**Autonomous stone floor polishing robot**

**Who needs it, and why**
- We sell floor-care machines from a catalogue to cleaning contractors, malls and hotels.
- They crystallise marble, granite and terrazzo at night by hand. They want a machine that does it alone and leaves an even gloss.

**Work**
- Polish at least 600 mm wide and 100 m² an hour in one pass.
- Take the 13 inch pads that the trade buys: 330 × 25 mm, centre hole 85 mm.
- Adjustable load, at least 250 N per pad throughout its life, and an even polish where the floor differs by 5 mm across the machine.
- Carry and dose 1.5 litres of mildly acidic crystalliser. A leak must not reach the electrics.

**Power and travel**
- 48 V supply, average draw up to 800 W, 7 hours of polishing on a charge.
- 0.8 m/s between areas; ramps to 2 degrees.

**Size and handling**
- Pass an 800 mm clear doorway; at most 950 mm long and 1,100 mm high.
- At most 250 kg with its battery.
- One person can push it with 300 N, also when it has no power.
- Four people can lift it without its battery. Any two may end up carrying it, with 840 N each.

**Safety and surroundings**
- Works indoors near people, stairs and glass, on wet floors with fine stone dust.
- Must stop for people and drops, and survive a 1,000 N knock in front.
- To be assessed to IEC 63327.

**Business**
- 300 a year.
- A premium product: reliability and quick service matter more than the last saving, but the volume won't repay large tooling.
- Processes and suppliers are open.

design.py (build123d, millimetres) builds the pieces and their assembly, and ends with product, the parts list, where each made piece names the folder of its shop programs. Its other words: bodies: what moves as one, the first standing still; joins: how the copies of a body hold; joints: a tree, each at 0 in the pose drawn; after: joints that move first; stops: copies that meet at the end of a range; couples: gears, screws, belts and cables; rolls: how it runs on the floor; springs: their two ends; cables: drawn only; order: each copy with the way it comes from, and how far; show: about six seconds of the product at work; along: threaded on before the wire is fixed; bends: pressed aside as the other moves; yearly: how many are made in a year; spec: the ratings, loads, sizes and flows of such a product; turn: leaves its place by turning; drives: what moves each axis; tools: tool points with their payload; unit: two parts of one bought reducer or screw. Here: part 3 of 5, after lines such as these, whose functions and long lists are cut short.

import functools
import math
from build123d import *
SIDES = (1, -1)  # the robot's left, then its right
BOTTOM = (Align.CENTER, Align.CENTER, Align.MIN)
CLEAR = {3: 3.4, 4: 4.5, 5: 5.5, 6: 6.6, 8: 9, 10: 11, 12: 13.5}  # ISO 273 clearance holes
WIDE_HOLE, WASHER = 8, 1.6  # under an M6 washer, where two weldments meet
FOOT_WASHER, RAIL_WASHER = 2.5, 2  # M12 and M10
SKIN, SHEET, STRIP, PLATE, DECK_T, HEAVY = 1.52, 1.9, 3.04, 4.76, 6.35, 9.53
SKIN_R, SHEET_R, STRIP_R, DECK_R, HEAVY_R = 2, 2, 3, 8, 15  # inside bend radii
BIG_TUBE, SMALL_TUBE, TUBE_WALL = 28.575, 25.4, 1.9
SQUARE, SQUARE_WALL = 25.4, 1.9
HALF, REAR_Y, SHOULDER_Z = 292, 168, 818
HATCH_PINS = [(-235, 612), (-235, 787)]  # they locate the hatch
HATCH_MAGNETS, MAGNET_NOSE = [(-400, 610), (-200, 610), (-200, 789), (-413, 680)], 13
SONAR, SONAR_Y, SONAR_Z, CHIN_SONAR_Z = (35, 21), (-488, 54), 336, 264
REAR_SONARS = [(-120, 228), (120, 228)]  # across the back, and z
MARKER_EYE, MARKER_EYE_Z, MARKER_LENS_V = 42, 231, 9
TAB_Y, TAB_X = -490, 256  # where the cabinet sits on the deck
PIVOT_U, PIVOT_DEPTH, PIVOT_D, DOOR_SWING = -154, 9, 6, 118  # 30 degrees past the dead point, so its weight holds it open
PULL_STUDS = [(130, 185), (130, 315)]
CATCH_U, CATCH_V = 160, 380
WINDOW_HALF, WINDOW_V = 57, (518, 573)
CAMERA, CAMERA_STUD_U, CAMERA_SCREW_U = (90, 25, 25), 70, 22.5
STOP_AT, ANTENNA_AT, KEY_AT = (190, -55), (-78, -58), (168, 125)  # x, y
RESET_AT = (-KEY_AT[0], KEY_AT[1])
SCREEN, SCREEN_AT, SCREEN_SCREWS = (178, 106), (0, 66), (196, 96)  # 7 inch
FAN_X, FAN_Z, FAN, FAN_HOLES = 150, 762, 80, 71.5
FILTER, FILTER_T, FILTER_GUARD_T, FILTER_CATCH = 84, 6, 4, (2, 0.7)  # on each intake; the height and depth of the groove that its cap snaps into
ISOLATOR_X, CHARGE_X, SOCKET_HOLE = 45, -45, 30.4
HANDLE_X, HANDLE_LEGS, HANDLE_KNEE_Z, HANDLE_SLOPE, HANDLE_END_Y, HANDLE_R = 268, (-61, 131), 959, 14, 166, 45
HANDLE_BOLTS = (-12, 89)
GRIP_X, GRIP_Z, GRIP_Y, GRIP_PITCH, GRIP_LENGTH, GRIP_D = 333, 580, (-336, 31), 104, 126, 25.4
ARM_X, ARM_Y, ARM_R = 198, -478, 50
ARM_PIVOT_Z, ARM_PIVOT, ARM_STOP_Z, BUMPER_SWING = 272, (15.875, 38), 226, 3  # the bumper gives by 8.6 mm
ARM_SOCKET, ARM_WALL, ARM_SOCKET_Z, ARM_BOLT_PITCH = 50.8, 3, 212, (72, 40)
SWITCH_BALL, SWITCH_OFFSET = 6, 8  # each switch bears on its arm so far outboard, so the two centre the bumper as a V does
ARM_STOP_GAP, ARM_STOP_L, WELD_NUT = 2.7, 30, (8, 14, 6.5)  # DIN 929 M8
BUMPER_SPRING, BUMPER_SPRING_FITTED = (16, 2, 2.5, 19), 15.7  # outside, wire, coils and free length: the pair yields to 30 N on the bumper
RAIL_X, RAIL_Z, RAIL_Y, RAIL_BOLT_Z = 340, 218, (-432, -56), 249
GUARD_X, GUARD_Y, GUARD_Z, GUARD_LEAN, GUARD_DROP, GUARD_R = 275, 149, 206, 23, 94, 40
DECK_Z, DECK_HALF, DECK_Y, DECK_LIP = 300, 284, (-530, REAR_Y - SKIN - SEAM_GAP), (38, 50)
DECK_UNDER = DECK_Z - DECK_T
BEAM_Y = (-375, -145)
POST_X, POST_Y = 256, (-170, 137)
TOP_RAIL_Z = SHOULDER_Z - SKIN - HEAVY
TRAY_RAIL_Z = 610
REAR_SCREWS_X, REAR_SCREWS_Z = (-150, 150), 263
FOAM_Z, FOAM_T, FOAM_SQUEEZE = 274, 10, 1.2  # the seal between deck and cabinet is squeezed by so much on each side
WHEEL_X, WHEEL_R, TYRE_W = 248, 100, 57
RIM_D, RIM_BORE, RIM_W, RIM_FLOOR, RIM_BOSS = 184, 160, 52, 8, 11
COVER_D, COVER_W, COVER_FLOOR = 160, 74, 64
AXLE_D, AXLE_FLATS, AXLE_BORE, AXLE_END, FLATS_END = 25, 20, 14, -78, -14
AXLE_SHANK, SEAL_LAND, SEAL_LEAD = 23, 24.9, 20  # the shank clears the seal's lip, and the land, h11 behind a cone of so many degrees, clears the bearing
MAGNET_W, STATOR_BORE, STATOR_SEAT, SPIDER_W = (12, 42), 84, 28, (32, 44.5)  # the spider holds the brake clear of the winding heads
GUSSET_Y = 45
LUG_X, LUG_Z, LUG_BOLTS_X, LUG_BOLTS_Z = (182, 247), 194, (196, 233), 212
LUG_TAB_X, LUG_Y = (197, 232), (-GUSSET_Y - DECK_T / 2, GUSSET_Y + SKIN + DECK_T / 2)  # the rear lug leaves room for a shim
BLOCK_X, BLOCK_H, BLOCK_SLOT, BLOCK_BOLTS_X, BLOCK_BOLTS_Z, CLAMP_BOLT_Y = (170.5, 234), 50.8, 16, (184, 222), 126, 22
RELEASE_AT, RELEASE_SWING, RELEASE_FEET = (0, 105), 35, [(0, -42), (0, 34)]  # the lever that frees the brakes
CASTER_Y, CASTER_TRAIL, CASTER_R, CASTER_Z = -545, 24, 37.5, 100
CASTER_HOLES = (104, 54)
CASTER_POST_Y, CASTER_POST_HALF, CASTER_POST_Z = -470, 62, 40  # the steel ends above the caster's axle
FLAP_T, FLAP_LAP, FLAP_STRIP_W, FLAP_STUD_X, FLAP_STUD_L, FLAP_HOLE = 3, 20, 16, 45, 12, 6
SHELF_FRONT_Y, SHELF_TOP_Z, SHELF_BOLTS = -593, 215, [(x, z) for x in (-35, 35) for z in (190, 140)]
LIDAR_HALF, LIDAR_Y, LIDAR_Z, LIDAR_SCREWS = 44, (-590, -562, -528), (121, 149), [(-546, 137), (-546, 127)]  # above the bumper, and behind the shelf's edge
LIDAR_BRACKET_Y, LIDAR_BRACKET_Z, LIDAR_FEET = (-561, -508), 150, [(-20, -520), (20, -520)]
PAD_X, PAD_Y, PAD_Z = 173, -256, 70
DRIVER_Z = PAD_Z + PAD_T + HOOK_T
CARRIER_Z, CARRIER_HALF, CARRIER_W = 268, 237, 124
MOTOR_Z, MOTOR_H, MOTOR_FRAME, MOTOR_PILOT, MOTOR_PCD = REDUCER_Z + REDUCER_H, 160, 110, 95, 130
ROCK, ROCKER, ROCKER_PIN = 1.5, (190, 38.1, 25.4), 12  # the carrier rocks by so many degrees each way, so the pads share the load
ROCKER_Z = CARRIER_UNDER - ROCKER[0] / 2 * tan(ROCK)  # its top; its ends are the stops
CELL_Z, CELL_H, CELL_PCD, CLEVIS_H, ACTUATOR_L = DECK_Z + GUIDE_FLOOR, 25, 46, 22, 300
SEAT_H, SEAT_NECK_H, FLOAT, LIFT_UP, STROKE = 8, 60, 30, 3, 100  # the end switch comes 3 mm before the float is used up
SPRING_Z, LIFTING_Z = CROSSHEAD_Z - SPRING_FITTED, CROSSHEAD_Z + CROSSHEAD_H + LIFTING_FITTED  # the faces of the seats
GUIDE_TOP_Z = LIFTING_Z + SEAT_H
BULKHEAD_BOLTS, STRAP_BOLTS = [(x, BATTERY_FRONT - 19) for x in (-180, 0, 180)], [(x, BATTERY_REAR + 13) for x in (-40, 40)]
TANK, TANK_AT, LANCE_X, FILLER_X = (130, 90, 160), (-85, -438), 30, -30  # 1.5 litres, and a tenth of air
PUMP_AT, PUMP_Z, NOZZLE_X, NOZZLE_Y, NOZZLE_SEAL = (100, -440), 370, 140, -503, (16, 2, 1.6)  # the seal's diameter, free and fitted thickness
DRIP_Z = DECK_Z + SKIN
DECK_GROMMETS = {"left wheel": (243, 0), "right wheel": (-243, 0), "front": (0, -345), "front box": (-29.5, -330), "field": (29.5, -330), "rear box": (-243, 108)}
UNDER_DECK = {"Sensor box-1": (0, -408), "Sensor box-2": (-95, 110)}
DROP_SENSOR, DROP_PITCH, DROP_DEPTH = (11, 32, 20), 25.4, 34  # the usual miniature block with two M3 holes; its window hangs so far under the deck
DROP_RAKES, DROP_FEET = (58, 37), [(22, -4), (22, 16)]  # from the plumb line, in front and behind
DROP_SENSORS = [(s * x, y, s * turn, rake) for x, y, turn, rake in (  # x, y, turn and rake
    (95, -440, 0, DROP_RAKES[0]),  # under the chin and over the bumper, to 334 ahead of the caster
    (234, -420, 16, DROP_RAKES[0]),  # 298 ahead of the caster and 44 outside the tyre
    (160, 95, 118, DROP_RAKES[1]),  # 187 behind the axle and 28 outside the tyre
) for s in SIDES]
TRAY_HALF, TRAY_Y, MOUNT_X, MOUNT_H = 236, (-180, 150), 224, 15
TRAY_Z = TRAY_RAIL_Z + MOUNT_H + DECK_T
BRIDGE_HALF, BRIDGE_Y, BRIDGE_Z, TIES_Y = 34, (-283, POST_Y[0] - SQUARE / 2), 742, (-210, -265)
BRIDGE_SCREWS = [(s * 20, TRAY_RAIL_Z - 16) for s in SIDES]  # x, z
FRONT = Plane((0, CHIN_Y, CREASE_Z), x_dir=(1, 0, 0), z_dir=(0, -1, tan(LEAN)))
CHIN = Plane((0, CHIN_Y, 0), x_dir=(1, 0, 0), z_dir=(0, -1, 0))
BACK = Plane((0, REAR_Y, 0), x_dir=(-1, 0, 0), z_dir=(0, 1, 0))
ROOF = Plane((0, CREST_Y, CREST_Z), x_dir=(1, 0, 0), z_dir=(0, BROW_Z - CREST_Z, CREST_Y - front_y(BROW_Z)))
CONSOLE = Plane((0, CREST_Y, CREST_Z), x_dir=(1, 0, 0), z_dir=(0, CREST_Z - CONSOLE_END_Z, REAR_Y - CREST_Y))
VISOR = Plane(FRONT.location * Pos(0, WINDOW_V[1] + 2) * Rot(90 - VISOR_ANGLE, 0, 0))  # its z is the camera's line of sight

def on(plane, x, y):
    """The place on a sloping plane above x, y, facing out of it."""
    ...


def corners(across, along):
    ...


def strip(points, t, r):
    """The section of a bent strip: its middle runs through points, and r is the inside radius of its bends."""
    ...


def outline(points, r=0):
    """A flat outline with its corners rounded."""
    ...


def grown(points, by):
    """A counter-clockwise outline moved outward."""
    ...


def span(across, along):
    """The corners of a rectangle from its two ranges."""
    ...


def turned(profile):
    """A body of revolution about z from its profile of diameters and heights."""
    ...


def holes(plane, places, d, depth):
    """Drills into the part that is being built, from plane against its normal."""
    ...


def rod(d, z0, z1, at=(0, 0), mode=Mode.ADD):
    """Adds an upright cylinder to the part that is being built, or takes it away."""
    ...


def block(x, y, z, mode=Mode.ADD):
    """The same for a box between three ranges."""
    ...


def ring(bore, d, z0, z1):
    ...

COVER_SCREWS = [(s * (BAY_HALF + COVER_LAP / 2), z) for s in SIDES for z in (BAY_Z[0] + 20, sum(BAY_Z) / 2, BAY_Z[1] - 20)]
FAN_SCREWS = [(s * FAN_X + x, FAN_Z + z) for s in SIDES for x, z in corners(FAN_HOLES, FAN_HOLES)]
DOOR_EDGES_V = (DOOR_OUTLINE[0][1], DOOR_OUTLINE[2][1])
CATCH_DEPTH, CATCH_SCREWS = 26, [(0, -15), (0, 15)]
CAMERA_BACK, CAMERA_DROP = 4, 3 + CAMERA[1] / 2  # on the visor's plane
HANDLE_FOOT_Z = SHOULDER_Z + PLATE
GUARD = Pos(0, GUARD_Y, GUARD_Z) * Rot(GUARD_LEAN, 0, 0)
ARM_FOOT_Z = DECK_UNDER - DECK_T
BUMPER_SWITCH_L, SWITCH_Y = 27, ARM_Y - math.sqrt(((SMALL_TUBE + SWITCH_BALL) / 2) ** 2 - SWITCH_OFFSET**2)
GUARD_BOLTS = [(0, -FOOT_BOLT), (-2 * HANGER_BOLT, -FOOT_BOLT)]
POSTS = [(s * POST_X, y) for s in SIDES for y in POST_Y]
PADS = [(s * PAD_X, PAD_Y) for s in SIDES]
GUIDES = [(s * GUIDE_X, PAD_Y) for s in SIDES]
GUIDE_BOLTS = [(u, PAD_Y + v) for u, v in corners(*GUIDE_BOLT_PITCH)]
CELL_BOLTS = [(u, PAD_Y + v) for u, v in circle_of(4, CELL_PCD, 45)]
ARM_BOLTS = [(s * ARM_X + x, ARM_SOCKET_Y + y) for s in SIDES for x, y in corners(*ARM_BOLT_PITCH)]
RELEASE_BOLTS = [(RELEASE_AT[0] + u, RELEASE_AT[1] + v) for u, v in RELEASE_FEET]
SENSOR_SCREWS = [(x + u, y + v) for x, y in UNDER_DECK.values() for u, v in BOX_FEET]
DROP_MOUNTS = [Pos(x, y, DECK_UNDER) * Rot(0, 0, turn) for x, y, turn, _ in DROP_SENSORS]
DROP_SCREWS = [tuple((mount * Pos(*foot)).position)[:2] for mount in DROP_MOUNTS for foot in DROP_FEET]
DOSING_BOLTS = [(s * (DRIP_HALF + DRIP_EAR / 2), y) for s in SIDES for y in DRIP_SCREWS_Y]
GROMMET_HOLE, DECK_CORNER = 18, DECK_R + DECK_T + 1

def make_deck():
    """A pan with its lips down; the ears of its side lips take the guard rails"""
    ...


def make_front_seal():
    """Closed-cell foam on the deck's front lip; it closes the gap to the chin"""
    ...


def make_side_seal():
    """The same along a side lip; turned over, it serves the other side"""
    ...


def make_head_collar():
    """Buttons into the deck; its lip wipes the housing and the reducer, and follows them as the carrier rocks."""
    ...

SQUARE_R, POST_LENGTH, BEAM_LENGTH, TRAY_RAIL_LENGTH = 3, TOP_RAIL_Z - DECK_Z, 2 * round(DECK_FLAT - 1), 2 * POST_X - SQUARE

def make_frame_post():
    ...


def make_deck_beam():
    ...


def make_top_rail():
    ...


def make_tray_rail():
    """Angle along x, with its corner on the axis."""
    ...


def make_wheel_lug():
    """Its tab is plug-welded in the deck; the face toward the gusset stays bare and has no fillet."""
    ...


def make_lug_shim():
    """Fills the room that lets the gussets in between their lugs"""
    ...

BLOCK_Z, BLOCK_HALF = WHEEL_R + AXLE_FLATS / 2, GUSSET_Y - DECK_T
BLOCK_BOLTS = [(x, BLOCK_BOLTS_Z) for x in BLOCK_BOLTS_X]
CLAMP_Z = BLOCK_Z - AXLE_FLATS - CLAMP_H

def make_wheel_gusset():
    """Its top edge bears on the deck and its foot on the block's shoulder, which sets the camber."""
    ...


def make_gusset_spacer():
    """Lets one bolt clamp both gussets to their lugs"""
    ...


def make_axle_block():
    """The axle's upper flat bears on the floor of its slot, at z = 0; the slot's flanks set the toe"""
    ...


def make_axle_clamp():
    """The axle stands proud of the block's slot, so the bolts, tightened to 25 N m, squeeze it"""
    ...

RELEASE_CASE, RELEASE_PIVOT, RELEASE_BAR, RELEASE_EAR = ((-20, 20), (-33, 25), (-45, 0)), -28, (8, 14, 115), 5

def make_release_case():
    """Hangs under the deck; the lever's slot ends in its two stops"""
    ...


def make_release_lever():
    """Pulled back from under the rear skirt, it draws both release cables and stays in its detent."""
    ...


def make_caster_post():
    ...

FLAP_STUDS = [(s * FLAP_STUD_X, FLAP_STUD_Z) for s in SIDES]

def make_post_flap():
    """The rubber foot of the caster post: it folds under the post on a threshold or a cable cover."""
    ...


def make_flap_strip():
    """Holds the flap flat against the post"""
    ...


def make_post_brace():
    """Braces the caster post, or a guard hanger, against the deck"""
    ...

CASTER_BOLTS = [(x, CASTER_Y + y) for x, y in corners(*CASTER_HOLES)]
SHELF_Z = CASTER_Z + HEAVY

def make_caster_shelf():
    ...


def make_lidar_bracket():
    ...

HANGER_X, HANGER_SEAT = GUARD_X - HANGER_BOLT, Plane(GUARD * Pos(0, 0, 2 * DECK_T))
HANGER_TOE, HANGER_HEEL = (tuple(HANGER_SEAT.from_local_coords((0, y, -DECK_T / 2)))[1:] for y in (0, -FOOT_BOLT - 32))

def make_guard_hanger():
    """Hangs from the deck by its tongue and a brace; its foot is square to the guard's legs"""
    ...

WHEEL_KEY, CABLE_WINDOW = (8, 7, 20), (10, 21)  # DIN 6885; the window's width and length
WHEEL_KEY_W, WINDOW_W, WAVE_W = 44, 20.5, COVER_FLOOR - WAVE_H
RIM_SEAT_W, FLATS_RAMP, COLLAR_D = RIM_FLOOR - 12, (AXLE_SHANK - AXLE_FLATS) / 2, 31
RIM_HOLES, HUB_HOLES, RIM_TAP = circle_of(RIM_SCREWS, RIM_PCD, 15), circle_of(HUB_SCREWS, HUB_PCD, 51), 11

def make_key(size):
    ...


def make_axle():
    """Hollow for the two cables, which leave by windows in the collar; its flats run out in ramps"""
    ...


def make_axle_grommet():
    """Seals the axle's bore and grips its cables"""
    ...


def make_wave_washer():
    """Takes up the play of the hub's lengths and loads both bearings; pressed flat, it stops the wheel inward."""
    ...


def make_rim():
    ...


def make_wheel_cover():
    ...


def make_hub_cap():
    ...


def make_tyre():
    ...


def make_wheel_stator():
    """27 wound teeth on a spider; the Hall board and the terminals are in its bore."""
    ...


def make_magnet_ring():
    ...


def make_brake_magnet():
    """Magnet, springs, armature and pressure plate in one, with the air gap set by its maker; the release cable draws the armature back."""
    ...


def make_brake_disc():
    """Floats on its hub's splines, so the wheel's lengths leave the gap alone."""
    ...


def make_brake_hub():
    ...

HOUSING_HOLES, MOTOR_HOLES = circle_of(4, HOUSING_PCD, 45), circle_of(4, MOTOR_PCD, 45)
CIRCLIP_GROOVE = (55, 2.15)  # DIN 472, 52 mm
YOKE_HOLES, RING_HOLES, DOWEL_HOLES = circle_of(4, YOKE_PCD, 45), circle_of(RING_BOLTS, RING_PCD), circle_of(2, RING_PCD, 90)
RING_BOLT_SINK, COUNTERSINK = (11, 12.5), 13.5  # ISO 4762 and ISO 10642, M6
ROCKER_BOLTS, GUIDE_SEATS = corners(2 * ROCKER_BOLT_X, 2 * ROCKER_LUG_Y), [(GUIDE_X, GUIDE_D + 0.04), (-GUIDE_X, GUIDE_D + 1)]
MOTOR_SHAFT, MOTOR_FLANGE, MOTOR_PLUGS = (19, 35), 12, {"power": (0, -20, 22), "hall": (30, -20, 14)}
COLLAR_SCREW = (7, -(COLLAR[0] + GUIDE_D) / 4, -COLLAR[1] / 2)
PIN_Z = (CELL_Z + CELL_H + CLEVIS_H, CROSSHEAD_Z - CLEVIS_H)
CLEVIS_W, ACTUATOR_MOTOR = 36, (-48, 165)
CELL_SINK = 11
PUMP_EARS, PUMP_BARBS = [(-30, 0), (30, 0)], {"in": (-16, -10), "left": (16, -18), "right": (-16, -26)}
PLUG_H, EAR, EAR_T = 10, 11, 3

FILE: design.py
UNITS = {  # width, length and height of the case; its plugs: x, y, size
    "Pad drive": ((96, 118, 46), {"motor": (0, -42, 20), "hall": (30, -42, 12), "power": (0, 42, 18), "can in": (-32, -10, 10), "can out": (32, 15, 10),
                                  "torque off": (-32, 42, 10)}),
    "Wheel drive": ((92, 118, 34), {"left": (22, -20, 16), "right": (-22, -20, 16), "power": (0, 30, 16), "can in": (-30, -44, 10), "can out": (30, -44, 10),
                                    "torque off": (-30, 44, 10), "encoders": (30, 44, 10)}),
    "24 V converter": ((56, 100, 32), {"in": (20, -30, 12), "out": (-14, 34, 12), "relay": (14, 34, 10)}),
    "12 V converter": ((56, 100, 32), {"in": (0, -10, 12), "out": (0, 30, 12)}),
    "Computer": ((108, 130, 48), {"power": (-10, -30, 12), "can": (-40, 20, 10), "camera": (-38, -52, 10), "lidar": (14, -52, 12), "markers": (38, -52, 10), "screen": (10, 20, 14),
                                  "antenna": (-38, -15, 8), "watchdog": (-40, 50, 10)}),
    "Fuse block": ((56, 122, 36), {"feed": (-14, 22, 16), "minus": (-14, 50, 16), "tap": (14, -50, 16), "bus": (-14, -50, 16), "left": (14, -26, 14), "right": (-14, -26, 14),
                                   "wheels": (-14, -2, 14), "24 V": (14, -2, 10), "12 V": (14, 22, 10), "charge": (14, 50, 14)}),
    "Contactor": ((54, 66, 58), {"in": (14, 16, 16), "out": (-14, 16, 16), "coil": (0, -20, 10), "mirror": (-18, -20, 8)}),
    "Main fuse": ((34, 84, 28), {"in": (0, 0, 16), "out": (0, -30, 16)}),
    "Safety relay": ((45, 124, 66), {name: (x, 15 * k - 52.5, 10) for x, row in (
        (-11, ("power", "stop", "door", "coil", "status", "wheels", "right pad")), (11, ("watchdog", "mirror", "left pad", "front", "reset", "rear", "speed", "field"))) for k, name in enumerate(row)}),
    "Sensor box": ((28, 70, 16), {"trunk": (0, -26, 10), **{str(k + 1): (7 * (-1) ** k, 24 - 16 * (k // 2), 8) for k in range(6)}}),
}
ON_TRAY = {  # each copy's middle and turn
    "Pad drive-1": (163, -110, 0), "Pad drive-2": (-163, -110, 0), "Wheel drive-1": (0, -110, 0), "24 V converter-1": (-80, -115, 0), "12 V converter-1": (80, -115, 0),
    "Computer-1": (-18, 50, 0), "Fuse block-1": (70, 45, 0), "Contactor-1": (142, 20, 0), "Main fuse-1": (204, 20, 0), "Safety relay-1": (-152.5, 108, 90),
}
TRAY_SLOT = ((158, 94), (112, 24))
BOARD, BOARD_AT, BOARD_T, BOARD_R, BOARD_LIFT = (140, 100), (-154, 25), 1.6, 3, 10
BOARD_HOLES = corners(BOARD[0] - 10, BOARD[1] - 10) + [(0, s * (BOARD[1] / 2 - 5)) for s in SIDES]
BOARD_PLUGS = {  # the middles of its connectors
    "24 V": (-60, 28), "lift": (-46, -41), "pump": (-60, 6), "left fan": (-48, 42), "right fan": (-32, 42), "safety": (-13, 42), "can in": (18, 42), "can out": (36, 42),
    "level": (53, 42),
    "load cell": (60, 14), "sonar 1": (-17, -42), "sonar 2": (15, -42), "sonar 3": (33, -42), "sonar 4": (51, -42), "sonar 5": (60, -20),
}
BOARD_OPENINGS = {**{name: (9, 8) for name in ("left fan", "right fan")}, **{f"sonar {n}": (14, 8) for n in (1, 2, 3, 4)}, "can in": (11.5, 8), "can out": (11.5, 8),
                  "24 V": (14, 10), "lift": (22, 14), "pump": (10, 9), "level": (11.5, 10), "safety": (14, 14), "load cell": (8, 16.5), "sonar 5": (8, 14)}  # the plugs fill them
BOARD_ROOM, BOARD_COVER_T = 3.5, 1.5  # the smallest header stands 2 above the cover, and its plug 4.8
BOARD_HUMPS, HUMP_ROOM = [((-42, -12), (14.5, 28)), ((6, 18), (19, 23)), ((-66, -41), (-30, -10))], 12  # over the capacitors, the converter, the programming pins and the lift's bridge
BOARD_LED, LED_WINDOW = (13, 15.5), 3.5
MOUNTS = [(s * MOUNT_X, y) for s in SIDES for y in POST_Y]

def unit_ears(name):
    w, l, _ = UNITS[name][0]
    return [(x, s * (l + EAR) / 2) for x in ((-w / 2 + 12, w / 2 - 12) if w > 80 else (0,)) for s in SIDES]


def unit_place(copy):
    if copy in UNDER_DECK:
        return Pos(*UNDER_DECK[copy], DECK_UNDER) * Rot(180, 0, 90)
    x, y, turn = ON_TRAY[copy]
    return Pos(x, y, TRAY_Z) * Rot(0, 0, turn)


UNIT_SCREWS = [tuple((unit_place(copy) * Pos(*at)).position)[:2] for copy in ON_TRAY for at in unit_ears(copy.rpartition("-")[0])]
BOARD_POSTS = [(BOARD_AT[0] + x, BOARD_AT[1] + y) for x, y in BOARD_HOLES]


def make_tray():
    """Carries the electrics and spreads the drives' heat."""
    with BuildPart() as p:
        with BuildSketch():
            add(outline(span((-TRAY_HALF, TRAY_HALF), TRAY_Y), 8))
            with Locations(TRAY_SLOT[0]):
                SlotOverall(*TRAY_SLOT[1], mode=Mode.SUBTRACT)
        extrude(amount=-DECK_T)
        holes(Plane.XY, MOUNTS, CLEAR[6], DECK_T)
        holes(Plane.XY, UNIT_SCREWS, 4, DECK_T)
        holes(Plane.XY, BOARD_POSTS, 3, DECK_T)
    return p.part


def make_slot_grommet():
    length, width = TRAY_SLOT[1]
    with BuildPart() as p:
        for more, z0, z1 in ((5, 0, 2), (0, -DECK_T, 0), (3, -DECK_T - 2, -DECK_T)):
            with BuildSketch(Plane.XY.offset(z0)):
                SlotOverall(length + more, width + more)
                SlotOverall(length - 4, width - 4, mode=Mode.SUBTRACT)
            extrude(amount=z1 - z0)
    return p.part


def make_cable_bridge():
    """Carries the forward leads over the lift, 16 mm clear of the raised crosshead."""
    leg, arm = BRIDGE_Y[1] - STRIP / 2, BRIDGE_Z - STRIP / 2
    with BuildPart() as p:
        with BuildSketch(Plane.YZ):
            add(strip([(leg, TRAY_RAIL_Z - SQUARE), (leg, arm), (BRIDGE_Y[0], arm)], STRIP, STRIP_R))
        extrude(amount=BRIDGE_HALF, both=True)
        holes(Plane.XZ.offset(STRIP - BRIDGE_Y[1]), BRIDGE_SCREWS, CLEAR[5], STRIP)
    return p.part


def make_cable_tie():
    """Round the bridge and its leads."""
    half = [(BRIDGE_HALF, -STRIP), (BRIDGE_HALF, 0), (BRIDGE_HALF - 1.5, 5.4), (3.5, 6.5)]
    inside = half + [(-x, z) for x, z in half[::-1]]
    with BuildPart() as p:
        with BuildSketch(Plane.XZ):
            add(outline(grown(inside, 1.2)))
            add(outline(inside), mode=Mode.SUBTRACT)
        extrude(amount=2.4, both=True)
    return p.part


def make_motion_board():
    with BuildPart() as p:
        with BuildSketch():
            RectangleRounded(*BOARD, BOARD_R)
        extrude(amount=BOARD_T)
        holes(Plane.XY.offset(BOARD_T), BOARD_HOLES, 3.2, BOARD_T)
    return p.part


def make_board_cover():
    """Boxes the board in, down to the tray; the board's screws hold it by its bosses. Its roof is low, so every plug stands out of it and is gripped by its housing."""
    roof = BOARD_T + BOARD_ROOM
    with BuildPart() as p:
        with BuildSketch(Plane.XY.offset(0.3 - BOARD_LIFT)):
            RectangleRounded(*(v + 1 + 2 * BOARD_COVER_T for v in BOARD), BOARD_R + BOARD_COVER_T)
        extrude(amount=BOARD_LIFT - 0.3 + roof + BOARD_COVER_T)
        for hump in BOARD_HUMPS:
            extrude(Plane.XY.offset(roof) * outline(grown(span(*hump), BOARD_COVER_T), 1 + BOARD_COVER_T), HUMP_ROOM - BOARD_ROOM + BOARD_COVER_T)
            extrude(Plane.XY.offset(roof) * outline(span(*hump), 1), HUMP_ROOM - BOARD_ROOM, mode=Mode.SUBTRACT)
        with BuildSketch(Plane.XY.offset(roof)):
            RectangleRounded(*(v + 1 for v in BOARD), BOARD_R)
        extrude(amount=-roof - BOARD_LIFT, mode=Mode.SUBTRACT)
        for place in BOARD_HOLES:
            rod(7, BOARD_T, roof, place)
        holes(Plane.XY.offset(roof + BOARD_COVER_T), BOARD_HOLES, CLEAR[3], BOARD_ROOM + BOARD_COVER_T)
        holes(Plane.XY.offset(roof + BOARD_COVER_T), [BOARD_LED], LED_WINDOW, BOARD_COVER_T)
        with BuildSketch(Plane.XY.offset(roof)):
            for name, size in BOARD_OPENINGS.items():
                with Locations(BOARD_PLUGS[name]):
                    RectangleRounded(*size, 0.5)
        extrude(amount=BOARD_COVER_T, mode=Mode.SUBTRACT)
    return p.part


def make_unit(name):
    """A bought case on its base plate, with a keyed socket for each lead."""
    (w, l, h), plugs = UNITS[name]
    with BuildPart() as p:
        extrude(outline(span((-w / 2, w / 2), (-l / 2 - EAR, l / 2 + EAR)), 3), EAR_T)
        extrude(outline(span((-w / 2, w / 2), (-l / 2, l / 2)), 2), h)
        if w > 80:
            with Locations((0, 0, h / 2)), GridLocations(w, 10, 2, int(l / 10) - 1):
                Box(10, 5, h - 10, mode=Mode.SUBTRACT)  # cooling fins
        for x, y, d in plugs.values():
            rod(d, h, h + PLUG_H, (x, y))
            block((x - 1, x + 1), (y, y + d / 2 + 1), (h, h + PLUG_H))
        holes(Plane.XY.offset(EAR_T), unit_ears(name), CLEAR[4], EAR_T)
    return p.part


# ---------------------------------------------------------------- sensors and controls; z points out of the panel

SENSOR_DEPTH = 22


def snap_in(face, body):
    """A sensor that is pushed into its panel until two barbed arms catch behind it."""
    half = body.bounding_box().max.Y
    with BuildPart() as p:
        extrude(face, 1.2)
        extrude(body, -SENSOR_DEPTH)
        for s in SIDES:
            with Locations((0, s * half, 0)):
                Box(9, 6, SENSOR_DEPTH - 4, align=(Align.CENTER, Align.CENTER, Align.MAX), mode=Mode.SUBTRACT)
            arm = [(half - 1, -0.4), (half, -0.4), (half, -SKIN - 0.25), (half + 0.9, -SKIN - 0.25), (half, -7), (half, -SENSOR_DEPTH), (half - 1, -SENSOR_DEPTH)]
            extrude(Plane.YZ * outline([(s * y, z) for y, z in arm]), 3, both=True)
    return p.part


def make_sonar():
    return snap_in(SlotOverall(*SONAR), SlotOverall(SONAR[0] - 4.6, SONAR[1] - 4.6))


def make_chin_camera():
    case = snap_in(RectangleRounded(MARKER_EYE, MARKER_EYE, 2), RectangleRounded(MARKER_EYE - 4.6, MARKER_EYE - 4.6, 1))
    with BuildPart() as p:
        add(case)
        with Locations((0, MARKER_LENS_V)):
            add(turned([(10, 1), (14, 1), (14, 2), (13, 2.5), (10, 2.5)]))  # bezel
    return p.part


DROP_HOLES = [(s * DROP_PITCH / 2, -DROP_SENSOR[2] / 2) for s in SIDES]  # y, z


def make_drop_sensor():
    """It looks along z from its window at the origin, and its lead leaves at -y"""
    with BuildPart() as p:
        Box(*DROP_SENSOR, align=(Align.CENTER, Align.CENTER, Align.MAX))
        fillet(p.edges().filter_by(Axis.X), 1.5)
        with BuildSketch():
            RectangleRounded(DROP_SENSOR[0] - 3, DROP_SENSOR[1] - 12, 1)
        extrude(amount=-0.5, mode=Mode.SUBTRACT)
        holes(Plane.YZ.offset(DROP_SENSOR[0] / 2), DROP_HOLES, 3.2, DROP_SENSOR[0])
    return p.part


def raked(rake):
    """A drop sensor's place on its bracket."""
    return Pos(0, 0, -DROP_DEPTH) * Rot(180 - rake, 0, 0)


def make_drop_bracket():
    """An angle under the deck, tapped for a drop sensor at either rake"""
    leg, (u, front), (_, rear) = (DROP_SENSOR[0] + STRIP) / 2, *DROP_FEET
    taps = [tuple((raked(rake) * Pos(0, *hole)).position)[1:] for rake in DROP_RAKES for hole in DROP_HOLES]
    with BuildPart() as p:
        with BuildSketch(Plane.XZ.offset(7 - front)):
            add(strip([(leg, -DROP_DEPTH - 12), (leg, -STRIP / 2), (u + 7, -STRIP / 2)], STRIP, STRIP_R))
        extrude(amount=front - rear - 14)
        holes(Plane.XY, DROP_FEET, CLEAR[4], STRIP)
        holes(Plane.YZ.offset(leg + STRIP / 2), taps, 3, STRIP)
    return p.part


def make_lens():
    return turned([(0, 0), (9, 0), (9, 1), (6, 1), (6, 0.5), (0, 0.5)])


def make_depth_camera():
    with BuildPart() as p:
        with BuildSketch():
            RectangleRounded(*CAMERA[:2], 8)
        extrude(amount=CAMERA[2])
        holes(Plane.XY.reverse(), [(s * CAMERA_SCREW_U, 0) for s in SIDES], 3, 5)
    return p.part


LIDAR_PLUG, LIDAR_EYE = (0, LIDAR_Y[2] - 18, LIDAR_Z[1] + 26), (-16, LIDAR_Y[0] + 2, LIDAR_Z[1] - 10)
FIELD_PLUG = (20, LIDAR_Y[2] + 10, sum(LIDAR_Z) / 2)  # the socket of its safety outputs


def make_lidar():
    middle, height = sum(LIDAR_Z) / 2, LIDAR_Z[1] - LIDAR_Z[0]
    with BuildPart() as p:
        with BuildSketch(Plane.XZ.offset(-LIDAR_Y[1])), Locations((0, middle)):
            RectangleRounded(2 * LIDAR_HALF, height, 6)
        extrude(amount=LIDAR_Y[1] - LIDAR_Y[0])
        with BuildSketch(Plane.XZ.offset(-LIDAR_Y[0])), Locations((0, middle)):
            RectangleRounded(2 * LIDAR_HALF - 10, height - 10, 3)
        extrude(amount=-2, mode=Mode.SUBTRACT)
        with Locations((0, LIDAR_Y[0] + 2, LIDAR_Z[0] + 5)), Locations(*((0, 0, 3.5 * k) for k in range(1, 3))):
            Box(2 * LIDAR_HALF - 10, 3, 1.2)  # ribs under its window
        block((SHEET - LIDAR_HALF, LIDAR_HALF - SHEET), LIDAR_Y[1:], LIDAR_Z)
        with Locations(Plane(FIELD_PLUG, z_dir=(0, -1, 0))):
            Cylinder(5, FIELD_PLUG[1] - LIDAR_Y[2], align=BOTTOM)
        for s in SIDES:
            holes(Plane.YZ.offset(s * (LIDAR_HALF - SHEET) + 9 * (s < 0)), LIDAR_SCREWS, 4, 9)
    return p.part


def make_lidar_plug():
    """Its top is the origin; the fluted ring locks it."""
    foot = LIDAR_Z[1] - LIDAR_PLUG[2]
    with BuildPart() as p:
        add(turned([(0, foot), (20, foot), (20, foot + 5), (28, foot + 5), (28, -6), (12, 0), (0, 0)]))
        with Locations((0, 0, foot + 5)), PolarLocations(14.5, 12):
            Cylinder(1.5, -foot - 5, align=BOTTOM, mode=Mode.SUBTRACT)
    return p.part


def control(head, thread, depth):
    """A panel device: its head's profile, then its key and its threaded barrel behind the panel."""
    with BuildPart() as p:
        add(turned([(0, -depth), (thread - 2, -depth), (thread - 2, -14), (thread, -13), (thread, 0), *head, (0, head[-1][1])]))
        block((-1.4, 1.4), (0, thread / 2 + 1.6), (-1.4, 0))
    return p.part


CONTROL_DEPTH = 44


def make_key_switch():
    with BuildPart() as p:
        add(control([(29, 0), (27, 5)], 22, CONTROL_DEPTH))
        with BuildSketch(Plane.YZ), Locations((0, 13)):
            RectangleRounded(24, 26, 8)
        extrude(amount=4, both=True)
        with Locations((0, 0, 16)), GridLocations(8, 4, 2, 3):
            Box(1.6, 1.6, 12, mode=Mode.SUBTRACT)  # the key's grip is ribbed
    return p.part


def make_stop_button():
    """Its rim is fluted for the twist that frees it."""
    with BuildPart() as p:
        add(turned([(0, 8), (22, 8), (31, 11), (31, 19), (27, 21), (0, 21)]))
        with Locations((0, 0, 8)), PolarLocations(17.5, 10):
            Cylinder(3, 13, align=BOTTOM, mode=Mode.SUBTRACT)
    return p.part


ISOLATOR_STUDS = (-8, 8)


def make_isolator():
    """Its two terminals lie deep in the insulating barrel."""
    with BuildPart() as p:
        add(control([(48, 0), (46, 4)], 30, CONTROL_DEPTH + 8))
        block((-5, 5), (-20, 20), (4, 18))
        holes(Plane.XY.offset(-CONTROL_DEPTH), [(x, 0) for x in ISOLATOR_STUDS], 8.4, 8)
    return p.part


def make_screen():
    with BuildPart() as p:
        extrude(outline(span(*((-v / 2, v / 2) for v in (SCREEN_SCREWS[0] + 14, SCREEN[1] + 16))), 6), 7)
        extrude(outline(span(*((0.5 - v / 2, v / 2 - 0.5) for v in SCREEN)), 3), -24)
        block((-77, 77), (-44, 44), (6.5, 7), Mode.SUBTRACT)
        holes(Plane.XY.reverse(), corners(*SCREEN_SCREWS), 4, 5.5)
    return p.part


FAN_T = 25


def make_fan():
    with BuildPart() as p:
        extrude(outline(span(*[(-FAN / 2, FAN / 2)] * 2), 3), FAN_T)
        rod(FAN - 4, 0, FAN_T, mode=Mode.SUBTRACT)
        rod(32, 4, FAN_T)
        with Locations((0, 0, FAN_T - 1)), PolarLocations(0, 2):
            Box(FAN - 2, 4, 2, rotation=(0, 0, 45))
        with Locations((0, 0, 12)), PolarLocations(25, 7):
            Box(22, 18, 1.2, rotation=(40, 0, 0))
        holes(Plane.XY.offset(FAN_T), corners(FAN_HOLES, FAN_HOLES), CLEAR[4], FAN_T)
    return p.part


FILTER_SINK, FILTER_WALL, FILTER_PLAY, FILTER_ARM = 9, 1.2, 0.15, 12  # ISO 10642 M4; the cap's wall, its play and the width of its arms


def filter_window():
    """The fan's opening, with a cross that bears the mat."""
    with BuildSketch() as s:
        Circle(FAN / 2 - 2)
        with PolarLocations(0, 2, angular_range=180):
            Rectangle(FAN, 2, mode=Mode.SUBTRACT)
    return s.sketch


def make_filter_guard():
    """Outside the rear wall, on the fan's four screws"""
    high, deep = FILTER_CATCH
    with BuildPart() as p:
        with BuildSketch():
            RectangleRounded(FILTER, FILTER, 3)
        extrude(amount=FILTER_GUARD_T)
        for s in SIDES:
            extrude(Plane.YZ * outline([(s * FILTER / 2, 0), (s * FILTER / 2, high + deep), (s * (FILTER / 2 - deep), high), (s * (FILTER / 2 - deep), 0)]), FILTER_ARM, both=True,
                    mode=Mode.SUBTRACT)
        extrude(filter_window(), FILTER_GUARD_T, mode=Mode.SUBTRACT)
        with Locations(*((*place, FILTER_GUARD_T) for place in corners(FAN_HOLES, FAN_HOLES))):
            CounterSinkHole(CLEAR[4] / 2, FILTER_SINK / 2, FILTER_GUARD_T, 90)
    return p.part


def make_vent_filter():
    with BuildPart() as p:
        with BuildSketch():
            RectangleRounded(FILTER, FILTER, 3)
        extrude(amount=FILTER_T)
    return p.part


def make_filter_cap():
    """Snaps over the guard by two arms, and is pulled off by hand to change the mat"""
    (high, deep), inside, roof, foot = FILTER_CATCH, FILTER / 2 + FILTER_PLAY, FILTER_GUARD_T + FILTER_T, 0.5
    barb = [(inside, foot), (inside, high + deep), (inside - deep, high), (inside - deep, high - 0.3)]
    with BuildPart() as p:
        with BuildSketch(Plane.XY.offset(foot)):
            RectangleRounded(*[2 * (inside + FILTER_WALL)] * 2, 3 + FILTER_WALL)
        extrude(amount=roof + FILTER_WALL - foot)
        with BuildSketch():
            RectangleRounded(2 * inside, 2 * inside, 3)
            with GridLocations(FILTER_ARM + 1, 1, 2, 1):
                Rectangle(1, 2 * FILTER)
        extrude(amount=roof, mode=Mode.SUBTRACT)
        extrude(filter_window(), roof + FILTER_WALL, mode=Mode.SUBTRACT)
        for s in SIDES:
            extrude(Plane.YZ * outline([(s * y, z) for y, z in barb]), FILTER_ARM / 2, both=True)
    return p.part


# ---------------------------------------------------------------- caster; its swivel is the z axis

CASTER_PLATE, CASTER_TWIN, CASTER_LEG = 4, (2, 23), (24, 27)


def make_caster_plate():
    with BuildPart() as p:
        with BuildSketch(Plane.XY.offset(CASTER_Z)):
            RectangleRounded(CASTER_HOLES[0] + 20, CASTER_HOLES[1] + 20, 8)
        extrude(amount=-CASTER_PLATE)
        add(turned([(0, 96), (66, 96), (66, 89), (16, 89), (16, 80.9), (30, 80.9), (30, 78), (0, 78)]))
        holes(Plane.XY.offset(CASTER_Z), corners(*CASTER_HOLES), CLEAR[8], CASTER_PLATE)
    return p.part


def make_caster_fork():
    leg = [(-24, 84), (-24, 70), (CASTER_TRAIL - 9, CASTER_R - 10), (CASTER_TRAIL + 10, CASTER_R - 6), (24, 84)]
    with BuildPart() as p:
        rod(70, 81, 88.95)
        for s in SIDES:
            extrude(Plane.YZ.offset(s * sum(CASTER_LEG) / 2) * outline(leg, 3), (CASTER_LEG[1] - CASTER_LEG[0]) / 2, both=True)
        extrude(Plane.YZ * outline([(-18, 82), (-21, 82), (-22, 65), (-27, 63), (-26, 60), (-19, 63)]), 16, both=True)  # brake pedal
        rod(16.1, 80, 90, mode=Mode.SUBTRACT)
        with Locations(Plane((0, CASTER_TRAIL, CASTER_R), z_dir=(1, 0, 0))):
            Cylinder(5, 2 * CASTER_LEG[1] + 18)
    return p.part


def make_caster_wheels():
    with BuildPart() as p:
        add(ring(10.1, 2 * CASTER_R, *CASTER_TWIN))
        fillet(p.edges().filter_by(GeomType.CIRCLE).group_by(SortBy.RADIUS)[-1], 5)
        add(ring(24, 54, CASTER_TWIN[1] - 3, CASTER_TWIN[1]), mode=Mode.SUBTRACT)
        mirror(about=Plane.XY)
        add(ring(10.1, 22, 0.1 - CASTER_LEG[0], CASTER_LEG[0] - 0.1))
    return p.part


# ---------------------------------------------------------------- standard parts

PITCH = {3: 0.5, 4: 0.7, 5: 0.8, 6: 1, 8: 1.25, 10: 1.5, 12: 1.75}
CAP_HEAD, BUTTON_HEAD, HEX_KEY = {3: 5.5, 4: 7, 5: 8.5, 6: 10, 8: 13, 10: 16, 12: 18}, {4: (7.6, 2.2), 5: (9.5, 2.75), 6: (10.5, 3.3)}, {3: 2.5, 4: 3, 5: 4, 6: 5, 8: 6, 10: 8,
    12: 10}
NUT = {"ISO4035 M8": (8, 13, 4), "ISO4035 M10": (10, 16, 5), "ISO4035 M10x1": (10, 16, 5), "ISO10511 M4": (4, 7, 5), "ISO7040 M8": (8, 13, 9.2), "ISO7040 M10": (10, 16, 11.4)}
BEARINGS = {"6205": (25, 33.6, 52, 15), "6005": (25, 32, 47, 12), "6805": (25, 28.8, 37, 7)}


@functools.cache
def screw(name):
    standard, size = name.split(" M")
    d, length = map(int, size.split("x"))
    if standard == "ISO4762":
        head = [(d, 0), (CAP_HEAD[d], 0), (CAP_HEAD[d], 0.9 * d), (CAP_HEAD[d] - 0.2 * d, d), (0, d)]
    elif standard == "ISO7380":
        wide, high = BUTTON_HEAD[d]
        head = [(d, 0), (wide, 0), (wide, 0.15 * high), (0.8 * wide, 0.65 * high), (0.5 * wide, high), (0, high)]
    else:
        head = [(d, -0.62 * d), (2.24 * d, 0), (0, 0)]
    with BuildPart() as p:
        add(turned([(0, -length), (d - 0.8, -length), (d, 0.4 - length), *head]))
        with BuildSketch(Plane.XY.offset(head[-1][1])):
            RegularPolygon(HEX_KEY[d if standard == "ISO4762" else d - 1] / 2, 6, major_radius=False)
        extrude(amount=-(0.5 if standard == "ISO4762" else 0.35) * d, mode=Mode.SUBTRACT)
    return p.part


def hexagon(d, across, height):
    with BuildPart() as p:
        with BuildSketch():
            RegularPolygon(across / 2, 6, major_radius=False)
            Circle(d / 2, mode=Mode.SUBTRACT)
        extrude(amount=height)
    return p.part


def dowel(d, length):
    return turned([(0, 0), (0.8 * d, 0), (d, 0.1 * d), (d, length - 0.1 * d), (0.8 * d, length), (0, length)])


def make_set_screw():
    with BuildPart() as p:
        add(turned([(0, -10), (3.8, -10), (5, -9.4), (5, 0), (0, 0)]))
        with BuildSketch():
            RegularPolygon(1.25, 6, major_radius=False)
        extrude(amount=-3.9, mode=Mode.SUBTRACT)
    return p.part


def make_weld_stud(length=10):
    return turned([(0, 0), (5.5, 0), (5.5, 0.8), (4, 0.8), (4, length), (0, length)])


def make_flange_nut():
    with BuildPart() as p:
        add(hexagon(4, 7, 4.6))
        add(ring(4, 10, 0, 1))
    return p.part


def raceway(d, width):
    return [(d, 0), (d, 0.3 * width), (d + 2, 0.4 * width), (d + 2, 0.6 * width), (d, 0.7 * width), (d, width)]


def inner_ring(name):
    bore, split_at, _, width = BEARINGS[name]
    return turned([(bore, 0), *raceway(split_at, width), (bore, width)])


def outer_ring(name):
    _, split_at, outside, width = BEARINGS[name]
    return turned([(outside - 0.6, 0), (outside, 0.3), (outside, width - 0.3), (outside - 0.6, width), *raceway(split_at + 0.1, width)[::-1]])


def lip_seal(bore, outside, width):
    return turned([(bore + 3, 0), (outside, 0), (outside, width), (outside - 3, width), (outside - 3, 1.5), (bore + 4, 1.5), (bore + 2, width - 1), (bore, width - 1),
                   (bore, width - 2)])


def tube_plug(d):
    bore = d - 2 * TUBE_WALL
    ribs = [point for z in (-12, -8, -4) for point in ((bore - 2, z), (bore + 1, z + 1.5), (bore + 1, z + 2), (bore - 2, z + 2))]
    return turned([(0, -12), *ribs, (bore - 2, 0), (d, 0), (d - 1, 2), (d - 8, 4), (0, 4)])


def make_circlip():
    with BuildPart() as p:
        add(ring(45.6, CIRCLIP_GROOVE[0], 0, 2))
        block((-4, 4), (0, 30), (0, 2), Mode.SUBTRACT)
        for s in SIDES:  # the lugs, 6.7 deep
            rod(6, 0, 2, (s * 7, 22.75))
            rod(2.5, 0, 2, (s * 7, 22.75), Mode.SUBTRACT)
    return p.part


def make_locknut():
    with BuildPart() as p:
        add(turned([(25, 0), (32, 0), (38, 2), (38, 7), (25, 7)]))
        with PolarLocations(19, 4):
            Box(4, 5, 14, mode=Mode.SUBTRACT)
    return p.part


def make_board_standoff():
    with BuildPart() as p:
        add(hexagon(3, 5.5, BOARD_LIFT))
        rod(3, -6, BOARD_LIFT - 7)
    return p.part


def make_door_catch():
    with BuildPart() as p:
        Box(16, 44, CATCH_DEPTH - SKIN, align=BOTTOM)
        holes(Plane.XY.reverse(), CATCH_SCREWS, 4, 10)
    return p.part


# ---------------------------------------------------------------- where things go

UP, DOWN, AHEAD, BEHIND = (0, 0, 1), (0, 0, -1), (0, -1, 0), (0, 1, 0)


def at(point, way=UP):
    return Plane(tuple(point), z_dir=tuple(way)).location


def level(places, z, way=UP):
    return [at((x, y, z), way) for x, y in places]


def athwart(ys, t):
    """A plate that is drawn in x and z, with its middle at each y, on the left and then on the right."""
    return [turn * Plane.XZ.offset(-s * y - t / 2).location for turn, s in zip(TURNS, SIDES) for y in ys]


def on_walls(depth, t):
    """The same for a plate that is drawn in y and z, so deep behind the face of each wall."""
    return [Plane.YZ.offset(s * (HALF - depth - t / 2) - t / 2).location for s in SIDES]


def behind(place, depth):
    """Behind a panel's face, looking inward."""
    return place * Pos(0, 0, -depth) * Rot(180, 0, 0)


TURNS = [Rot(0, 0, 0), Rot(0, 0, 180)]
WHEELS = [Plane((s * WHEEL_X, 0, WHEEL_R), x_dir=(0, s, 0), z_dir=(s, 0, 0)).location for s in SIDES]
DISCS = [Pos(x, y, 0) for x, y in PADS]
FLANKS = [Plane((s * HALF, 0, 0), x_dir=(0, s, 0), z_dir=(s, 0, 0)).location for s in SIDES]
GRIP_POSTS = [flank * Pos(s * (y + e * GRIP_PITCH / 2), GRIP_Z) for flank, s in zip(FLANKS, SIDES) for y in GRIP_Y for e in SIDES]
HATCH_PLACES, MAGNET_PLACES = ([flank * Pos(s * y, z) for flank, s in zip(FLANKS, SIDES) for y, z in places] for places in (HATCH_PINS, HATCH_MAGNETS))
FRONT_STUDS = [FRONT.location * Pos(*place) for place in [*((s * CAMERA_STUD_U, sum(WINDOW_V) / 2) for s in SIDES), *PULL_STUDS]]
SONARS = [CHIN.location * Pos(0, CHIN_SONAR_Z), *(flank * Pos(s * y, SONAR_Z) for flank, s in zip(FLANKS, SIDES) for y in SONAR_Y)]
BACK_SONARS = [BACK.location * Pos(*place) for place in REAR_SONARS]
DROP_PLACES = [mount * raked(rake) for mount, (*_, rake) in zip(DROP_MOUNTS, DROP_SENSORS)]
RELEASE_PLACE = Pos(*RELEASE_AT, DECK_UNDER)
SWITCH_PLACES = [at((s * (ARM_X + SWITCH_OFFSET), SWITCH_Y, ARM_STOP_Z), AHEAD) for s in SIDES]
ARM_SEATS = [at((s * ARM_X, ARM_Y + SMALL_TUBE / 2, ARM_STOP_Z), BEHIND) for s in SIDES]  # on the back of each arm
SOCKET_BACKS = [place * Pos(0, 0, BUMPER_SPRING_FITTED + ARM_WALL) for place in ARM_SEATS]
HINGE_WASHER, HINGE_PIN, HINGE_PLAY = 1.6, 14, 0.8
HINGE_LUGS = [FRONT.location * Pos(PIVOT_U, v, -PIVOT_DEPTH) * Rot(90, 0, 0) for v in (DOOR_EDGES_V[0] - HINGE_WASHER, DOOR_EDGES_V[1] + HINGE_WASHER + HINGE_PLAY + PLATE)]
CAMERA_PLACE = VISOR.location * Pos(0, -CAMERA_DROP, CAMERA_BACK)
MARKER_PLACE = CHIN.location * Pos(0, MARKER_EYE_Z)
STOP_PLACE, ANTENNA_PLACE = (on(ROOF, *place) for place in (STOP_AT, ANTENNA_AT))
KEY_PLACE, RESET_PLACE, SCREEN_PLACE = (on(CONSOLE, *place) for place in (KEY_AT, RESET_AT, SCREEN_AT))
ISOLATOR_PLACE, CHARGE_PLACE = (BACK.location * Pos(-x, FAN_Z) for x in (ISOLATOR_X, CHARGE_X))
TANK_PLACE, PUMP_PLACE = Pos(*TANK_AT, DRIP_Z + SKIN), Pos(*PUMP_AT, PUMP_Z)
LANCE_PLACE = TANK_PLACE * Pos(LANCE_X, 0)
BOARD_Z = TRAY_Z + BOARD_LIFT
INTAKES = [BACK.location * Pos(-s * FAN_X, FAN_Z) for s in SIDES]
FLAP_PLACES = [at((x, CASTER_POST_Y, z), AHEAD) for x, z in FLAP_STUDS]
BRACES = [*(Pos(s * (CASTER_POST_HALF - 10), CASTER_POST_Y + HEAVY, DECK_UNDER) for s in SIDES),
          *(Pos(s * HANGER_X, HANGER_HEEL[0] - DECK_T / 2, DECK_UNDER) * TURNS[1] for s in SIDES)]

# Every screw that has no locknut goes in with medium threadlocker, and so do the clevises.
SCREWS = {  # name: standard, then the place of each head's bearing face
    "Lug bolt": ("ISO4762 M10x120", [at((s * x, -GUSSET_Y - DECK_T, LUG_BOLTS_Z), AHEAD) for s in SIDES for x in LUG_BOLTS_X]),
    "Block bolt": ("ISO4762 M8x20", [t * at((x, e * GUSSET_Y, z), (0, e, 0)) for t in TURNS for e in SIDES for x, z in BLOCK_BOLTS]),
    "Clamp bolt": ("ISO4762 M10x45", [t * at((sum(BLOCK_X) / 2, e * CLAMP_BOLT_Y, CLAMP_Z), DOWN) for t in TURNS for e in SIDES]),
    "Rim screw": ("ISO7380 M4x12", [w * Pos(*xy, TYRE_W) for w in WHEELS for xy in RIM_HOLES]),
    "Hub screw": ("ISO7380 M4x16", [w * Pos(*xy, COVER_W + SKIN) for w in WHEELS for xy in HUB_HOLES]),
    "Shelf bolt": ("ISO4762 M8x20", [at((x, CASTER_POST_Y - HEAVY, z), AHEAD) for x, z in SHELF_BOLTS]),
    "Caster bolt": ("ISO4762 M8x25", level(CASTER_BOLTS, SHELF_Z)),
    "Lidar foot screw": ("ISO4762 M5x8", level(LIDAR_FEET, SHELF_Z + SHEET)),
    "Lidar screw": ("ISO7380 M4x8", [at((s * LIDAR_HALF, y, z), (s, 0, 0)) for s in SIDES for y, z in LIDAR_SCREWS]),
    "Release bolt": ("ISO4762 M6x10", level(RELEASE_BOLTS, DECK_UNDER - RELEASE_EAR, DOWN)),
    "Sensor screw": ("ISO4762 M4x8", level(SENSOR_SCREWS, DECK_UNDER - EAR_T, DOWN)),
    "Drop bracket screw": ("ISO4762 M4x8", level(DROP_SCREWS, DECK_UNDER - STRIP, DOWN)),
    "Drop sensor screw": ("ISO4762 M3x16", [place * at((-DROP_SENSOR[0] / 2, *hole), (-1, 0, 0)) for place in DROP_PLACES for hole in DROP_HOLES]),
    "Guide bolt": ("ISO4762 M8x20", level(GUIDE_BOLTS, DECK_UNDER, DOWN)),
    "Load cell screw": ("ISO4762 M5x25", level(CELL_BOLTS, CELL_Z + CELL_H - CELL_SINK)),
    "Clevis bolt": ("ISO4762 M10x50", [at((0, PAD_Y + CLEVIS_W / 2, z), BEHIND) for z in PIN_Z]),
    "Post foot bolt": ("ISO4762 M12x45", level(GUIDES, ROCKER_Z - ROCKER[2] - FOOT_WASHER, DOWN)),
    "Collar screw": ("ISO4762 M5x16", [Pos(*xy, SPRING_Z - SEAT_H) * at(COLLAR_SCREW, (1, 0, 0)) for xy in GUIDES]),
    "Rocker bolt": ("ISO4762 M8x25", level([(x, PAD_Y + y) for x, y in ROCKER_BOLTS], CARRIER_Z)),
    "Post cap bolt": ("ISO4762 M12x25", level(GUIDES, GUIDE_TOP_Z + 3)),

    "Housing bolt": ("ISO4762 M8x120", [d * place for d in DISCS for place in level(HOUSING_HOLES, CARRIER_Z - HEAVY, DOWN)]),
    "Motor bolt": ("ISO4762 M8x25", [d * Pos(*xy, MOTOR_Z + MOTOR_FLANGE) for d in DISCS for xy in MOTOR_HOLES]),
    "Ring bolt": ("ISO4762 M6x70", [d * place for d in DISCS for place in level(RING_HOLES, DRIVER_Z + RING_BOLT_SINK[1], DOWN)]),
    "Yoke screw": ("ISO10642 M6x20", [d * place for d in DISCS for place in level(YOKE_HOLES, DRIVER_Z + 0.03, DOWN)]),
    "Bulkhead bolt": ("ISO4762 M6x10", level(BULKHEAD_BOLTS, DECK_Z + SHEET)),
    "Strap bolt": ("ISO4762 M6x10", level(STRAP_BOLTS, DECK_Z + SHEET)),
    "Dosing screw": ("ISO7380 M5x10", level(DOSING_BOLTS, DRIP_Z)),
    "Pump screw": ("ISO4762 M4x8", [PUMP_PLACE * at((x, SKIN, 0), BEHIND) for x, _ in PUMP_EARS]),
    "Tray screw": ("ISO4762 M6x12", level(MOUNTS, TRAY_Z)),
    "Unit screw": ("ISO4762 M4x10", level(UNIT_SCREWS, TRAY_Z + EAR_T)),
    "Bridge screw": ("ISO4762 M5x10", [at((x, BRIDGE_Y[1] - STRIP, z), AHEAD) for x, z in BRIDGE_SCREWS]),
    "Board screw": ("ISO4762 M3x12", level(BOARD_POSTS, BOARD_Z + BOARD_T + BOARD_ROOM + BOARD_COVER_T)),
    "Grip screw": ("ISO7380 M6x50", [behind(place, SKIN + DECK_T) for place in GRIP_POSTS]),
    "Camera screw": ("ISO4762 M3x6", [behind(CAMERA_PLACE * Pos(s * CAMERA_SCREW_U, 0), 3) for s in SIDES]),
    "Catch screw": ("ISO4762 M4x8", [behind(FRONT.location * Pos(CATCH_U, CATCH_V + v), CATCH_DEPTH + SKIN) for _, v in CATCH_SCREWS]),
    "Screen screw": ("ISO4762 M4x6", [behind(SCREEN_PLACE * Pos(*xy), SKIN) for xy in corners(*SCREEN_SCREWS)]),
    "Fan screw": ("ISO10642 M4x40", [BACK.location * Pos(*xy, FILTER_GUARD_T - 0.02) for xy in FAN_SCREWS]),
    "Cover screw": ("ISO7380 M5x8", [BACK.location * Pos(*xy, SKIN) for xy in COVER_SCREWS]),
    "Rear screw": ("ISO7380 M6x10", [BACK.location * Pos(x, REAR_SCREWS_Z, WASHER) for x in REAR_SCREWS_X]),
    "Tab screw": ("ISO4762 M6x16", level([(s * TAB_X, TAB_Y) for s in SIDES], DECK_UNDER - WASHER, DOWN)),
    "Handle bolt": ("ISO4762 M8x20", level([(s * HANDLE_X, y) for s in SIDES for y in HANDLE_BOLTS], HANDLE_FOOT_Z + WASHER)),
    "Arm bolt": ("ISO4762 M6x12", level(ARM_BOLTS, ARM_FOOT_Z, DOWN)),
    "Pivot bolt": ("ISO4762 M8x65", [at((s * (ARM_X - ARM_SOCKET / 2), ARM_Y, ARM_PIVOT_Z), (-s, 0, 0)) for s in SIDES]),
    "Arm stop screw": (f"ISO4762 M8x{ARM_STOP_L}", [place * Pos(0, 0, ARM_STOP_GAP + ARM_STOP_L) for place in ARM_SEATS]),
    "Rail bolt": ("ISO4762 M10x30", [at((s * (DECK_HALF + PLATE + RAIL_WASHER), y, RAIL_BOLT_Z), (s, 0, 0)) for s in SIDES for y in RAIL_Y]),
    "Guard bolt": ("ISO4762 M8x25", [GUARD * at((s * (GUARD_X + x), y, 0), DOWN) for s in SIDES for x, y in GUARD_BOLTS]),
}


def copies(piece, places):
    return [place * piece for place in places]


def screws(name):
    return copies(screw(SCREWS[name][0]), SCREWS[name][1])


def each(frames, *offsets):
    return [frame * offset for frame in frames for offset in offsets]


def up(z):
    return Pos(0, 0, z)


if __name__ == "__main__":
    assembly = Compound(children=[
        Pos() * make_deck(),  # Deck-1
        *copies(make_deck_beam(), [Pos(-BEAM_LENGTH / 2, y, DECK_UNDER - SQUARE / 2) * Rot(0, 90, 0) for y in BEAM_Y]),  # Deck beam
        *copies(make_frame_post(), [Pos(*xy, DECK_Z) for xy in POSTS]),  # Frame post
        *copies(make_tray_rail(), [Pos(0, y - SQUARE / 2, TRAY_RAIL_Z) * Rot(0, 180, 0) for y in POST_Y]),  # Tray rail
        *copies(make_top_rail(), [up(TOP_RAIL_Z), up(TOP_RAIL_Z + HEAVY) * Rot(0, 180, 0)]),  # Top rail
        *copies(make_wheel_lug(), athwart(LUG_Y, DECK_T)),  # Wheel lug
        Plane.XZ.offset(-CASTER_POST_Y - HEAVY).location * make_caster_post(),  # Caster post-1
        *copies(make_post_brace(), each(BRACES, Plane.YZ.offset(-DECK_T / 2).location)),  # Post brace
        *copies(make_guard_hanger(), [Pos(s * HANGER_X, 0) for s in SIDES]),  # Guard hanger
        *copies(turned([(10, 2), (24, 2), (24, 0), (GROMMET_HOLE, 0), (GROMMET_HOLE, -DECK_T), (21, -DECK_T), (19, -DECK_T - 2), (10, -DECK_T - 2)]), level(DECK_GROMMETS.values(), DECK_Z)),  # Grommet
        *copies(make_head_collar(), each(DISCS, up(DECK_Z))),  # Head collar
        up(FOAM_Z) * make_front_seal(),  # Front seal-1
        *copies(make_side_seal(), [up(FOAM_Z), up(FOAM_Z + FOAM_T) * Rot(0, 180, 0)]),  # Side seal
        *copies(make_unit("Sensor box"), map(unit_place, UNDER_DECK)),  # Sensor box
        *screws("Sensor screw"),  # Sensor screw
        *copies(make_drop_bracket(), DROP_MOUNTS),  # Drop bracket
        *copies(make_drop_sensor(), DROP_PLACES),  # Drop sensor
        *screws("Drop sensor screw"),  # Drop sensor screw
        *screws("Drop bracket screw"),  # Drop bracket screw
        RELEASE_PLACE * make_release_case(),  # Release case-1
        RELEASE_PLACE * up(RELEASE_PIVOT) * make_release_lever(),  # Release lever-1
        *screws("Release bolt"),  # Release bolt

        *copies(make_wheel_gusset(), each(TURNS, *(Plane.XZ.offset(y).location for y in (-GUSSET_Y, BLOCK_HALF)))),  # Wheel gusset
        *copies(make_lug_shim(), athwart([GUSSET_Y + SKIN / 2], SKIN)),  # Lug shim
        *copies(make_axle_block(), each(TURNS, Pos(sum(BLOCK_X) / 2, 0, BLOCK_Z))),  # Axle block
        *copies(make_axle_clamp(), each(TURNS, Pos(sum(BLOCK_X) / 2, 0, CLAMP_Z))),  # Axle clamp
        *screws("Lug bolt"),  # Lug bolt
        *copies(hexagon(*NUT["ISO7040 M10"]), [behind(place, 2 * (GUSSET_Y + DECK_T) + SKIN) for place in SCREWS["Lug bolt"][1]]),  # Lug nut
        *copies(make_gusset_spacer(), [behind(place, 2 * DECK_T) for place in SCREWS["Lug bolt"][1]]),  # Gusset spacer
        *screws("Block bolt"),  # Block bolt
        *screws("Clamp bolt"),  # Clamp bolt
        *copies(make_axle(), WHEELS),  # Axle
        *copies(make_axle_grommet(), each(WHEELS, up(AXLE_END))),  # Axle grommet
        *copies(make_key(WHEEL_KEY), each(WHEELS, Plane((0, STATOR_SEAT / 2 - 4, WHEEL_KEY_W), x_dir=UP, z_dir=(0, 1, 0)).location)),  # Axle key
        *copies(make_wheel_stator(), WHEELS),  # Wheel stator
        *copies(ring(50, STATOR_BORE - 0.06, MAGNET_W[0], MAGNET_W[0] + 3), WHEELS),  # Encoder head
        *copies(make_brake_magnet(), WHEELS),  # Brake magnet
        *copies(make_wave_washer(), each(WHEELS, up(WAVE_W))),  # Wave washer
        *copies(inner_ring("6005"), each(WHEELS, up(RIM_SEAT_W))),  # Rim bearing inner
        *copies(inner_ring("6805"), each(WHEELS, up(COVER_FLOOR))),  # Cover bearing inner
        *copies(outer_ring("6005"), each(WHEELS, up(RIM_SEAT_W))),  # Rim bearing outer
        *copies(outer_ring("6805"), each(WHEELS, up(COVER_FLOOR))),  # Cover bearing outer
        *copies(make_rim(), WHEELS),  # Rim
        *copies(make_tyre(), WHEELS),  # Tyre
        *copies(make_magnet_ring(), WHEELS),  # Magnet ring
        *copies(ring(52, 68, RIM_FLOOR, RIM_FLOOR + 3), WHEELS),  # Encoder ring
        *copies(lip_seal(SEAL_LAND - 0.2, 37, 5), each(WHEELS, up(1 - RIM_BOSS))),  # Wheel seal
        *copies(make_brake_disc(), WHEELS),  # Brake disc
        *copies(make_brake_hub(), WHEELS),  # Brake hub
        *copies(make_wheel_cover(), WHEELS),  # Wheel cover
        *copies(make_hub_cap(), each(WHEELS, up(COVER_W))),  # Hub cap
        *screws("Rim screw"),  # Rim screw
        *screws("Hub screw"),  # Hub screw

        *copies(make_weld_stud(FLAP_STUD_L), FLAP_PLACES),  # Flap stud
        Plane.XZ.offset(-CASTER_POST_Y).location * make_post_flap(),  # Post flap-1
        Plane.XZ.offset(FLAP_T - CASTER_POST_Y).location * make_flap_strip(),  # Flap strip-1
        *copies(hexagon(*NUT["ISO10511 M4"]), each(FLAP_PLACES, up(FLAP_T + SHEET))),  # Flap nut
        Pos() * make_caster_shelf(),  # Caster shelf-1
        *screws("Shelf bolt"),  # Shelf bolt
        Pos(0, CASTER_Y) * make_caster_plate(),  # Caster plate-1
        Pos(0, CASTER_Y) * make_caster_fork(),  # Caster fork-1
        Pos(0, CASTER_Y + CASTER_TRAIL, CASTER_R) * Rot(0, 90, 0) * make_caster_wheels(),  # Caster wheels-1
        *copies(hexagon(*NUT["ISO4035 M10"]), [at((s * CASTER_LEG[1], CASTER_Y + CASTER_TRAIL, CASTER_R), (s, 0, 0)) for s in SIDES]),  # Caster axle nut
        *screws("Caster bolt"),  # Caster bolt
        *copies(hexagon(*NUT["ISO7040 M8"]), level(CASTER_BOLTS, CASTER_Z - CASTER_PLATE, DOWN)),  # Caster nut
        Pos() * make_lidar_bracket(),  # Lidar bracket-1
        Pos() * make_lidar(),  # Lidar-1
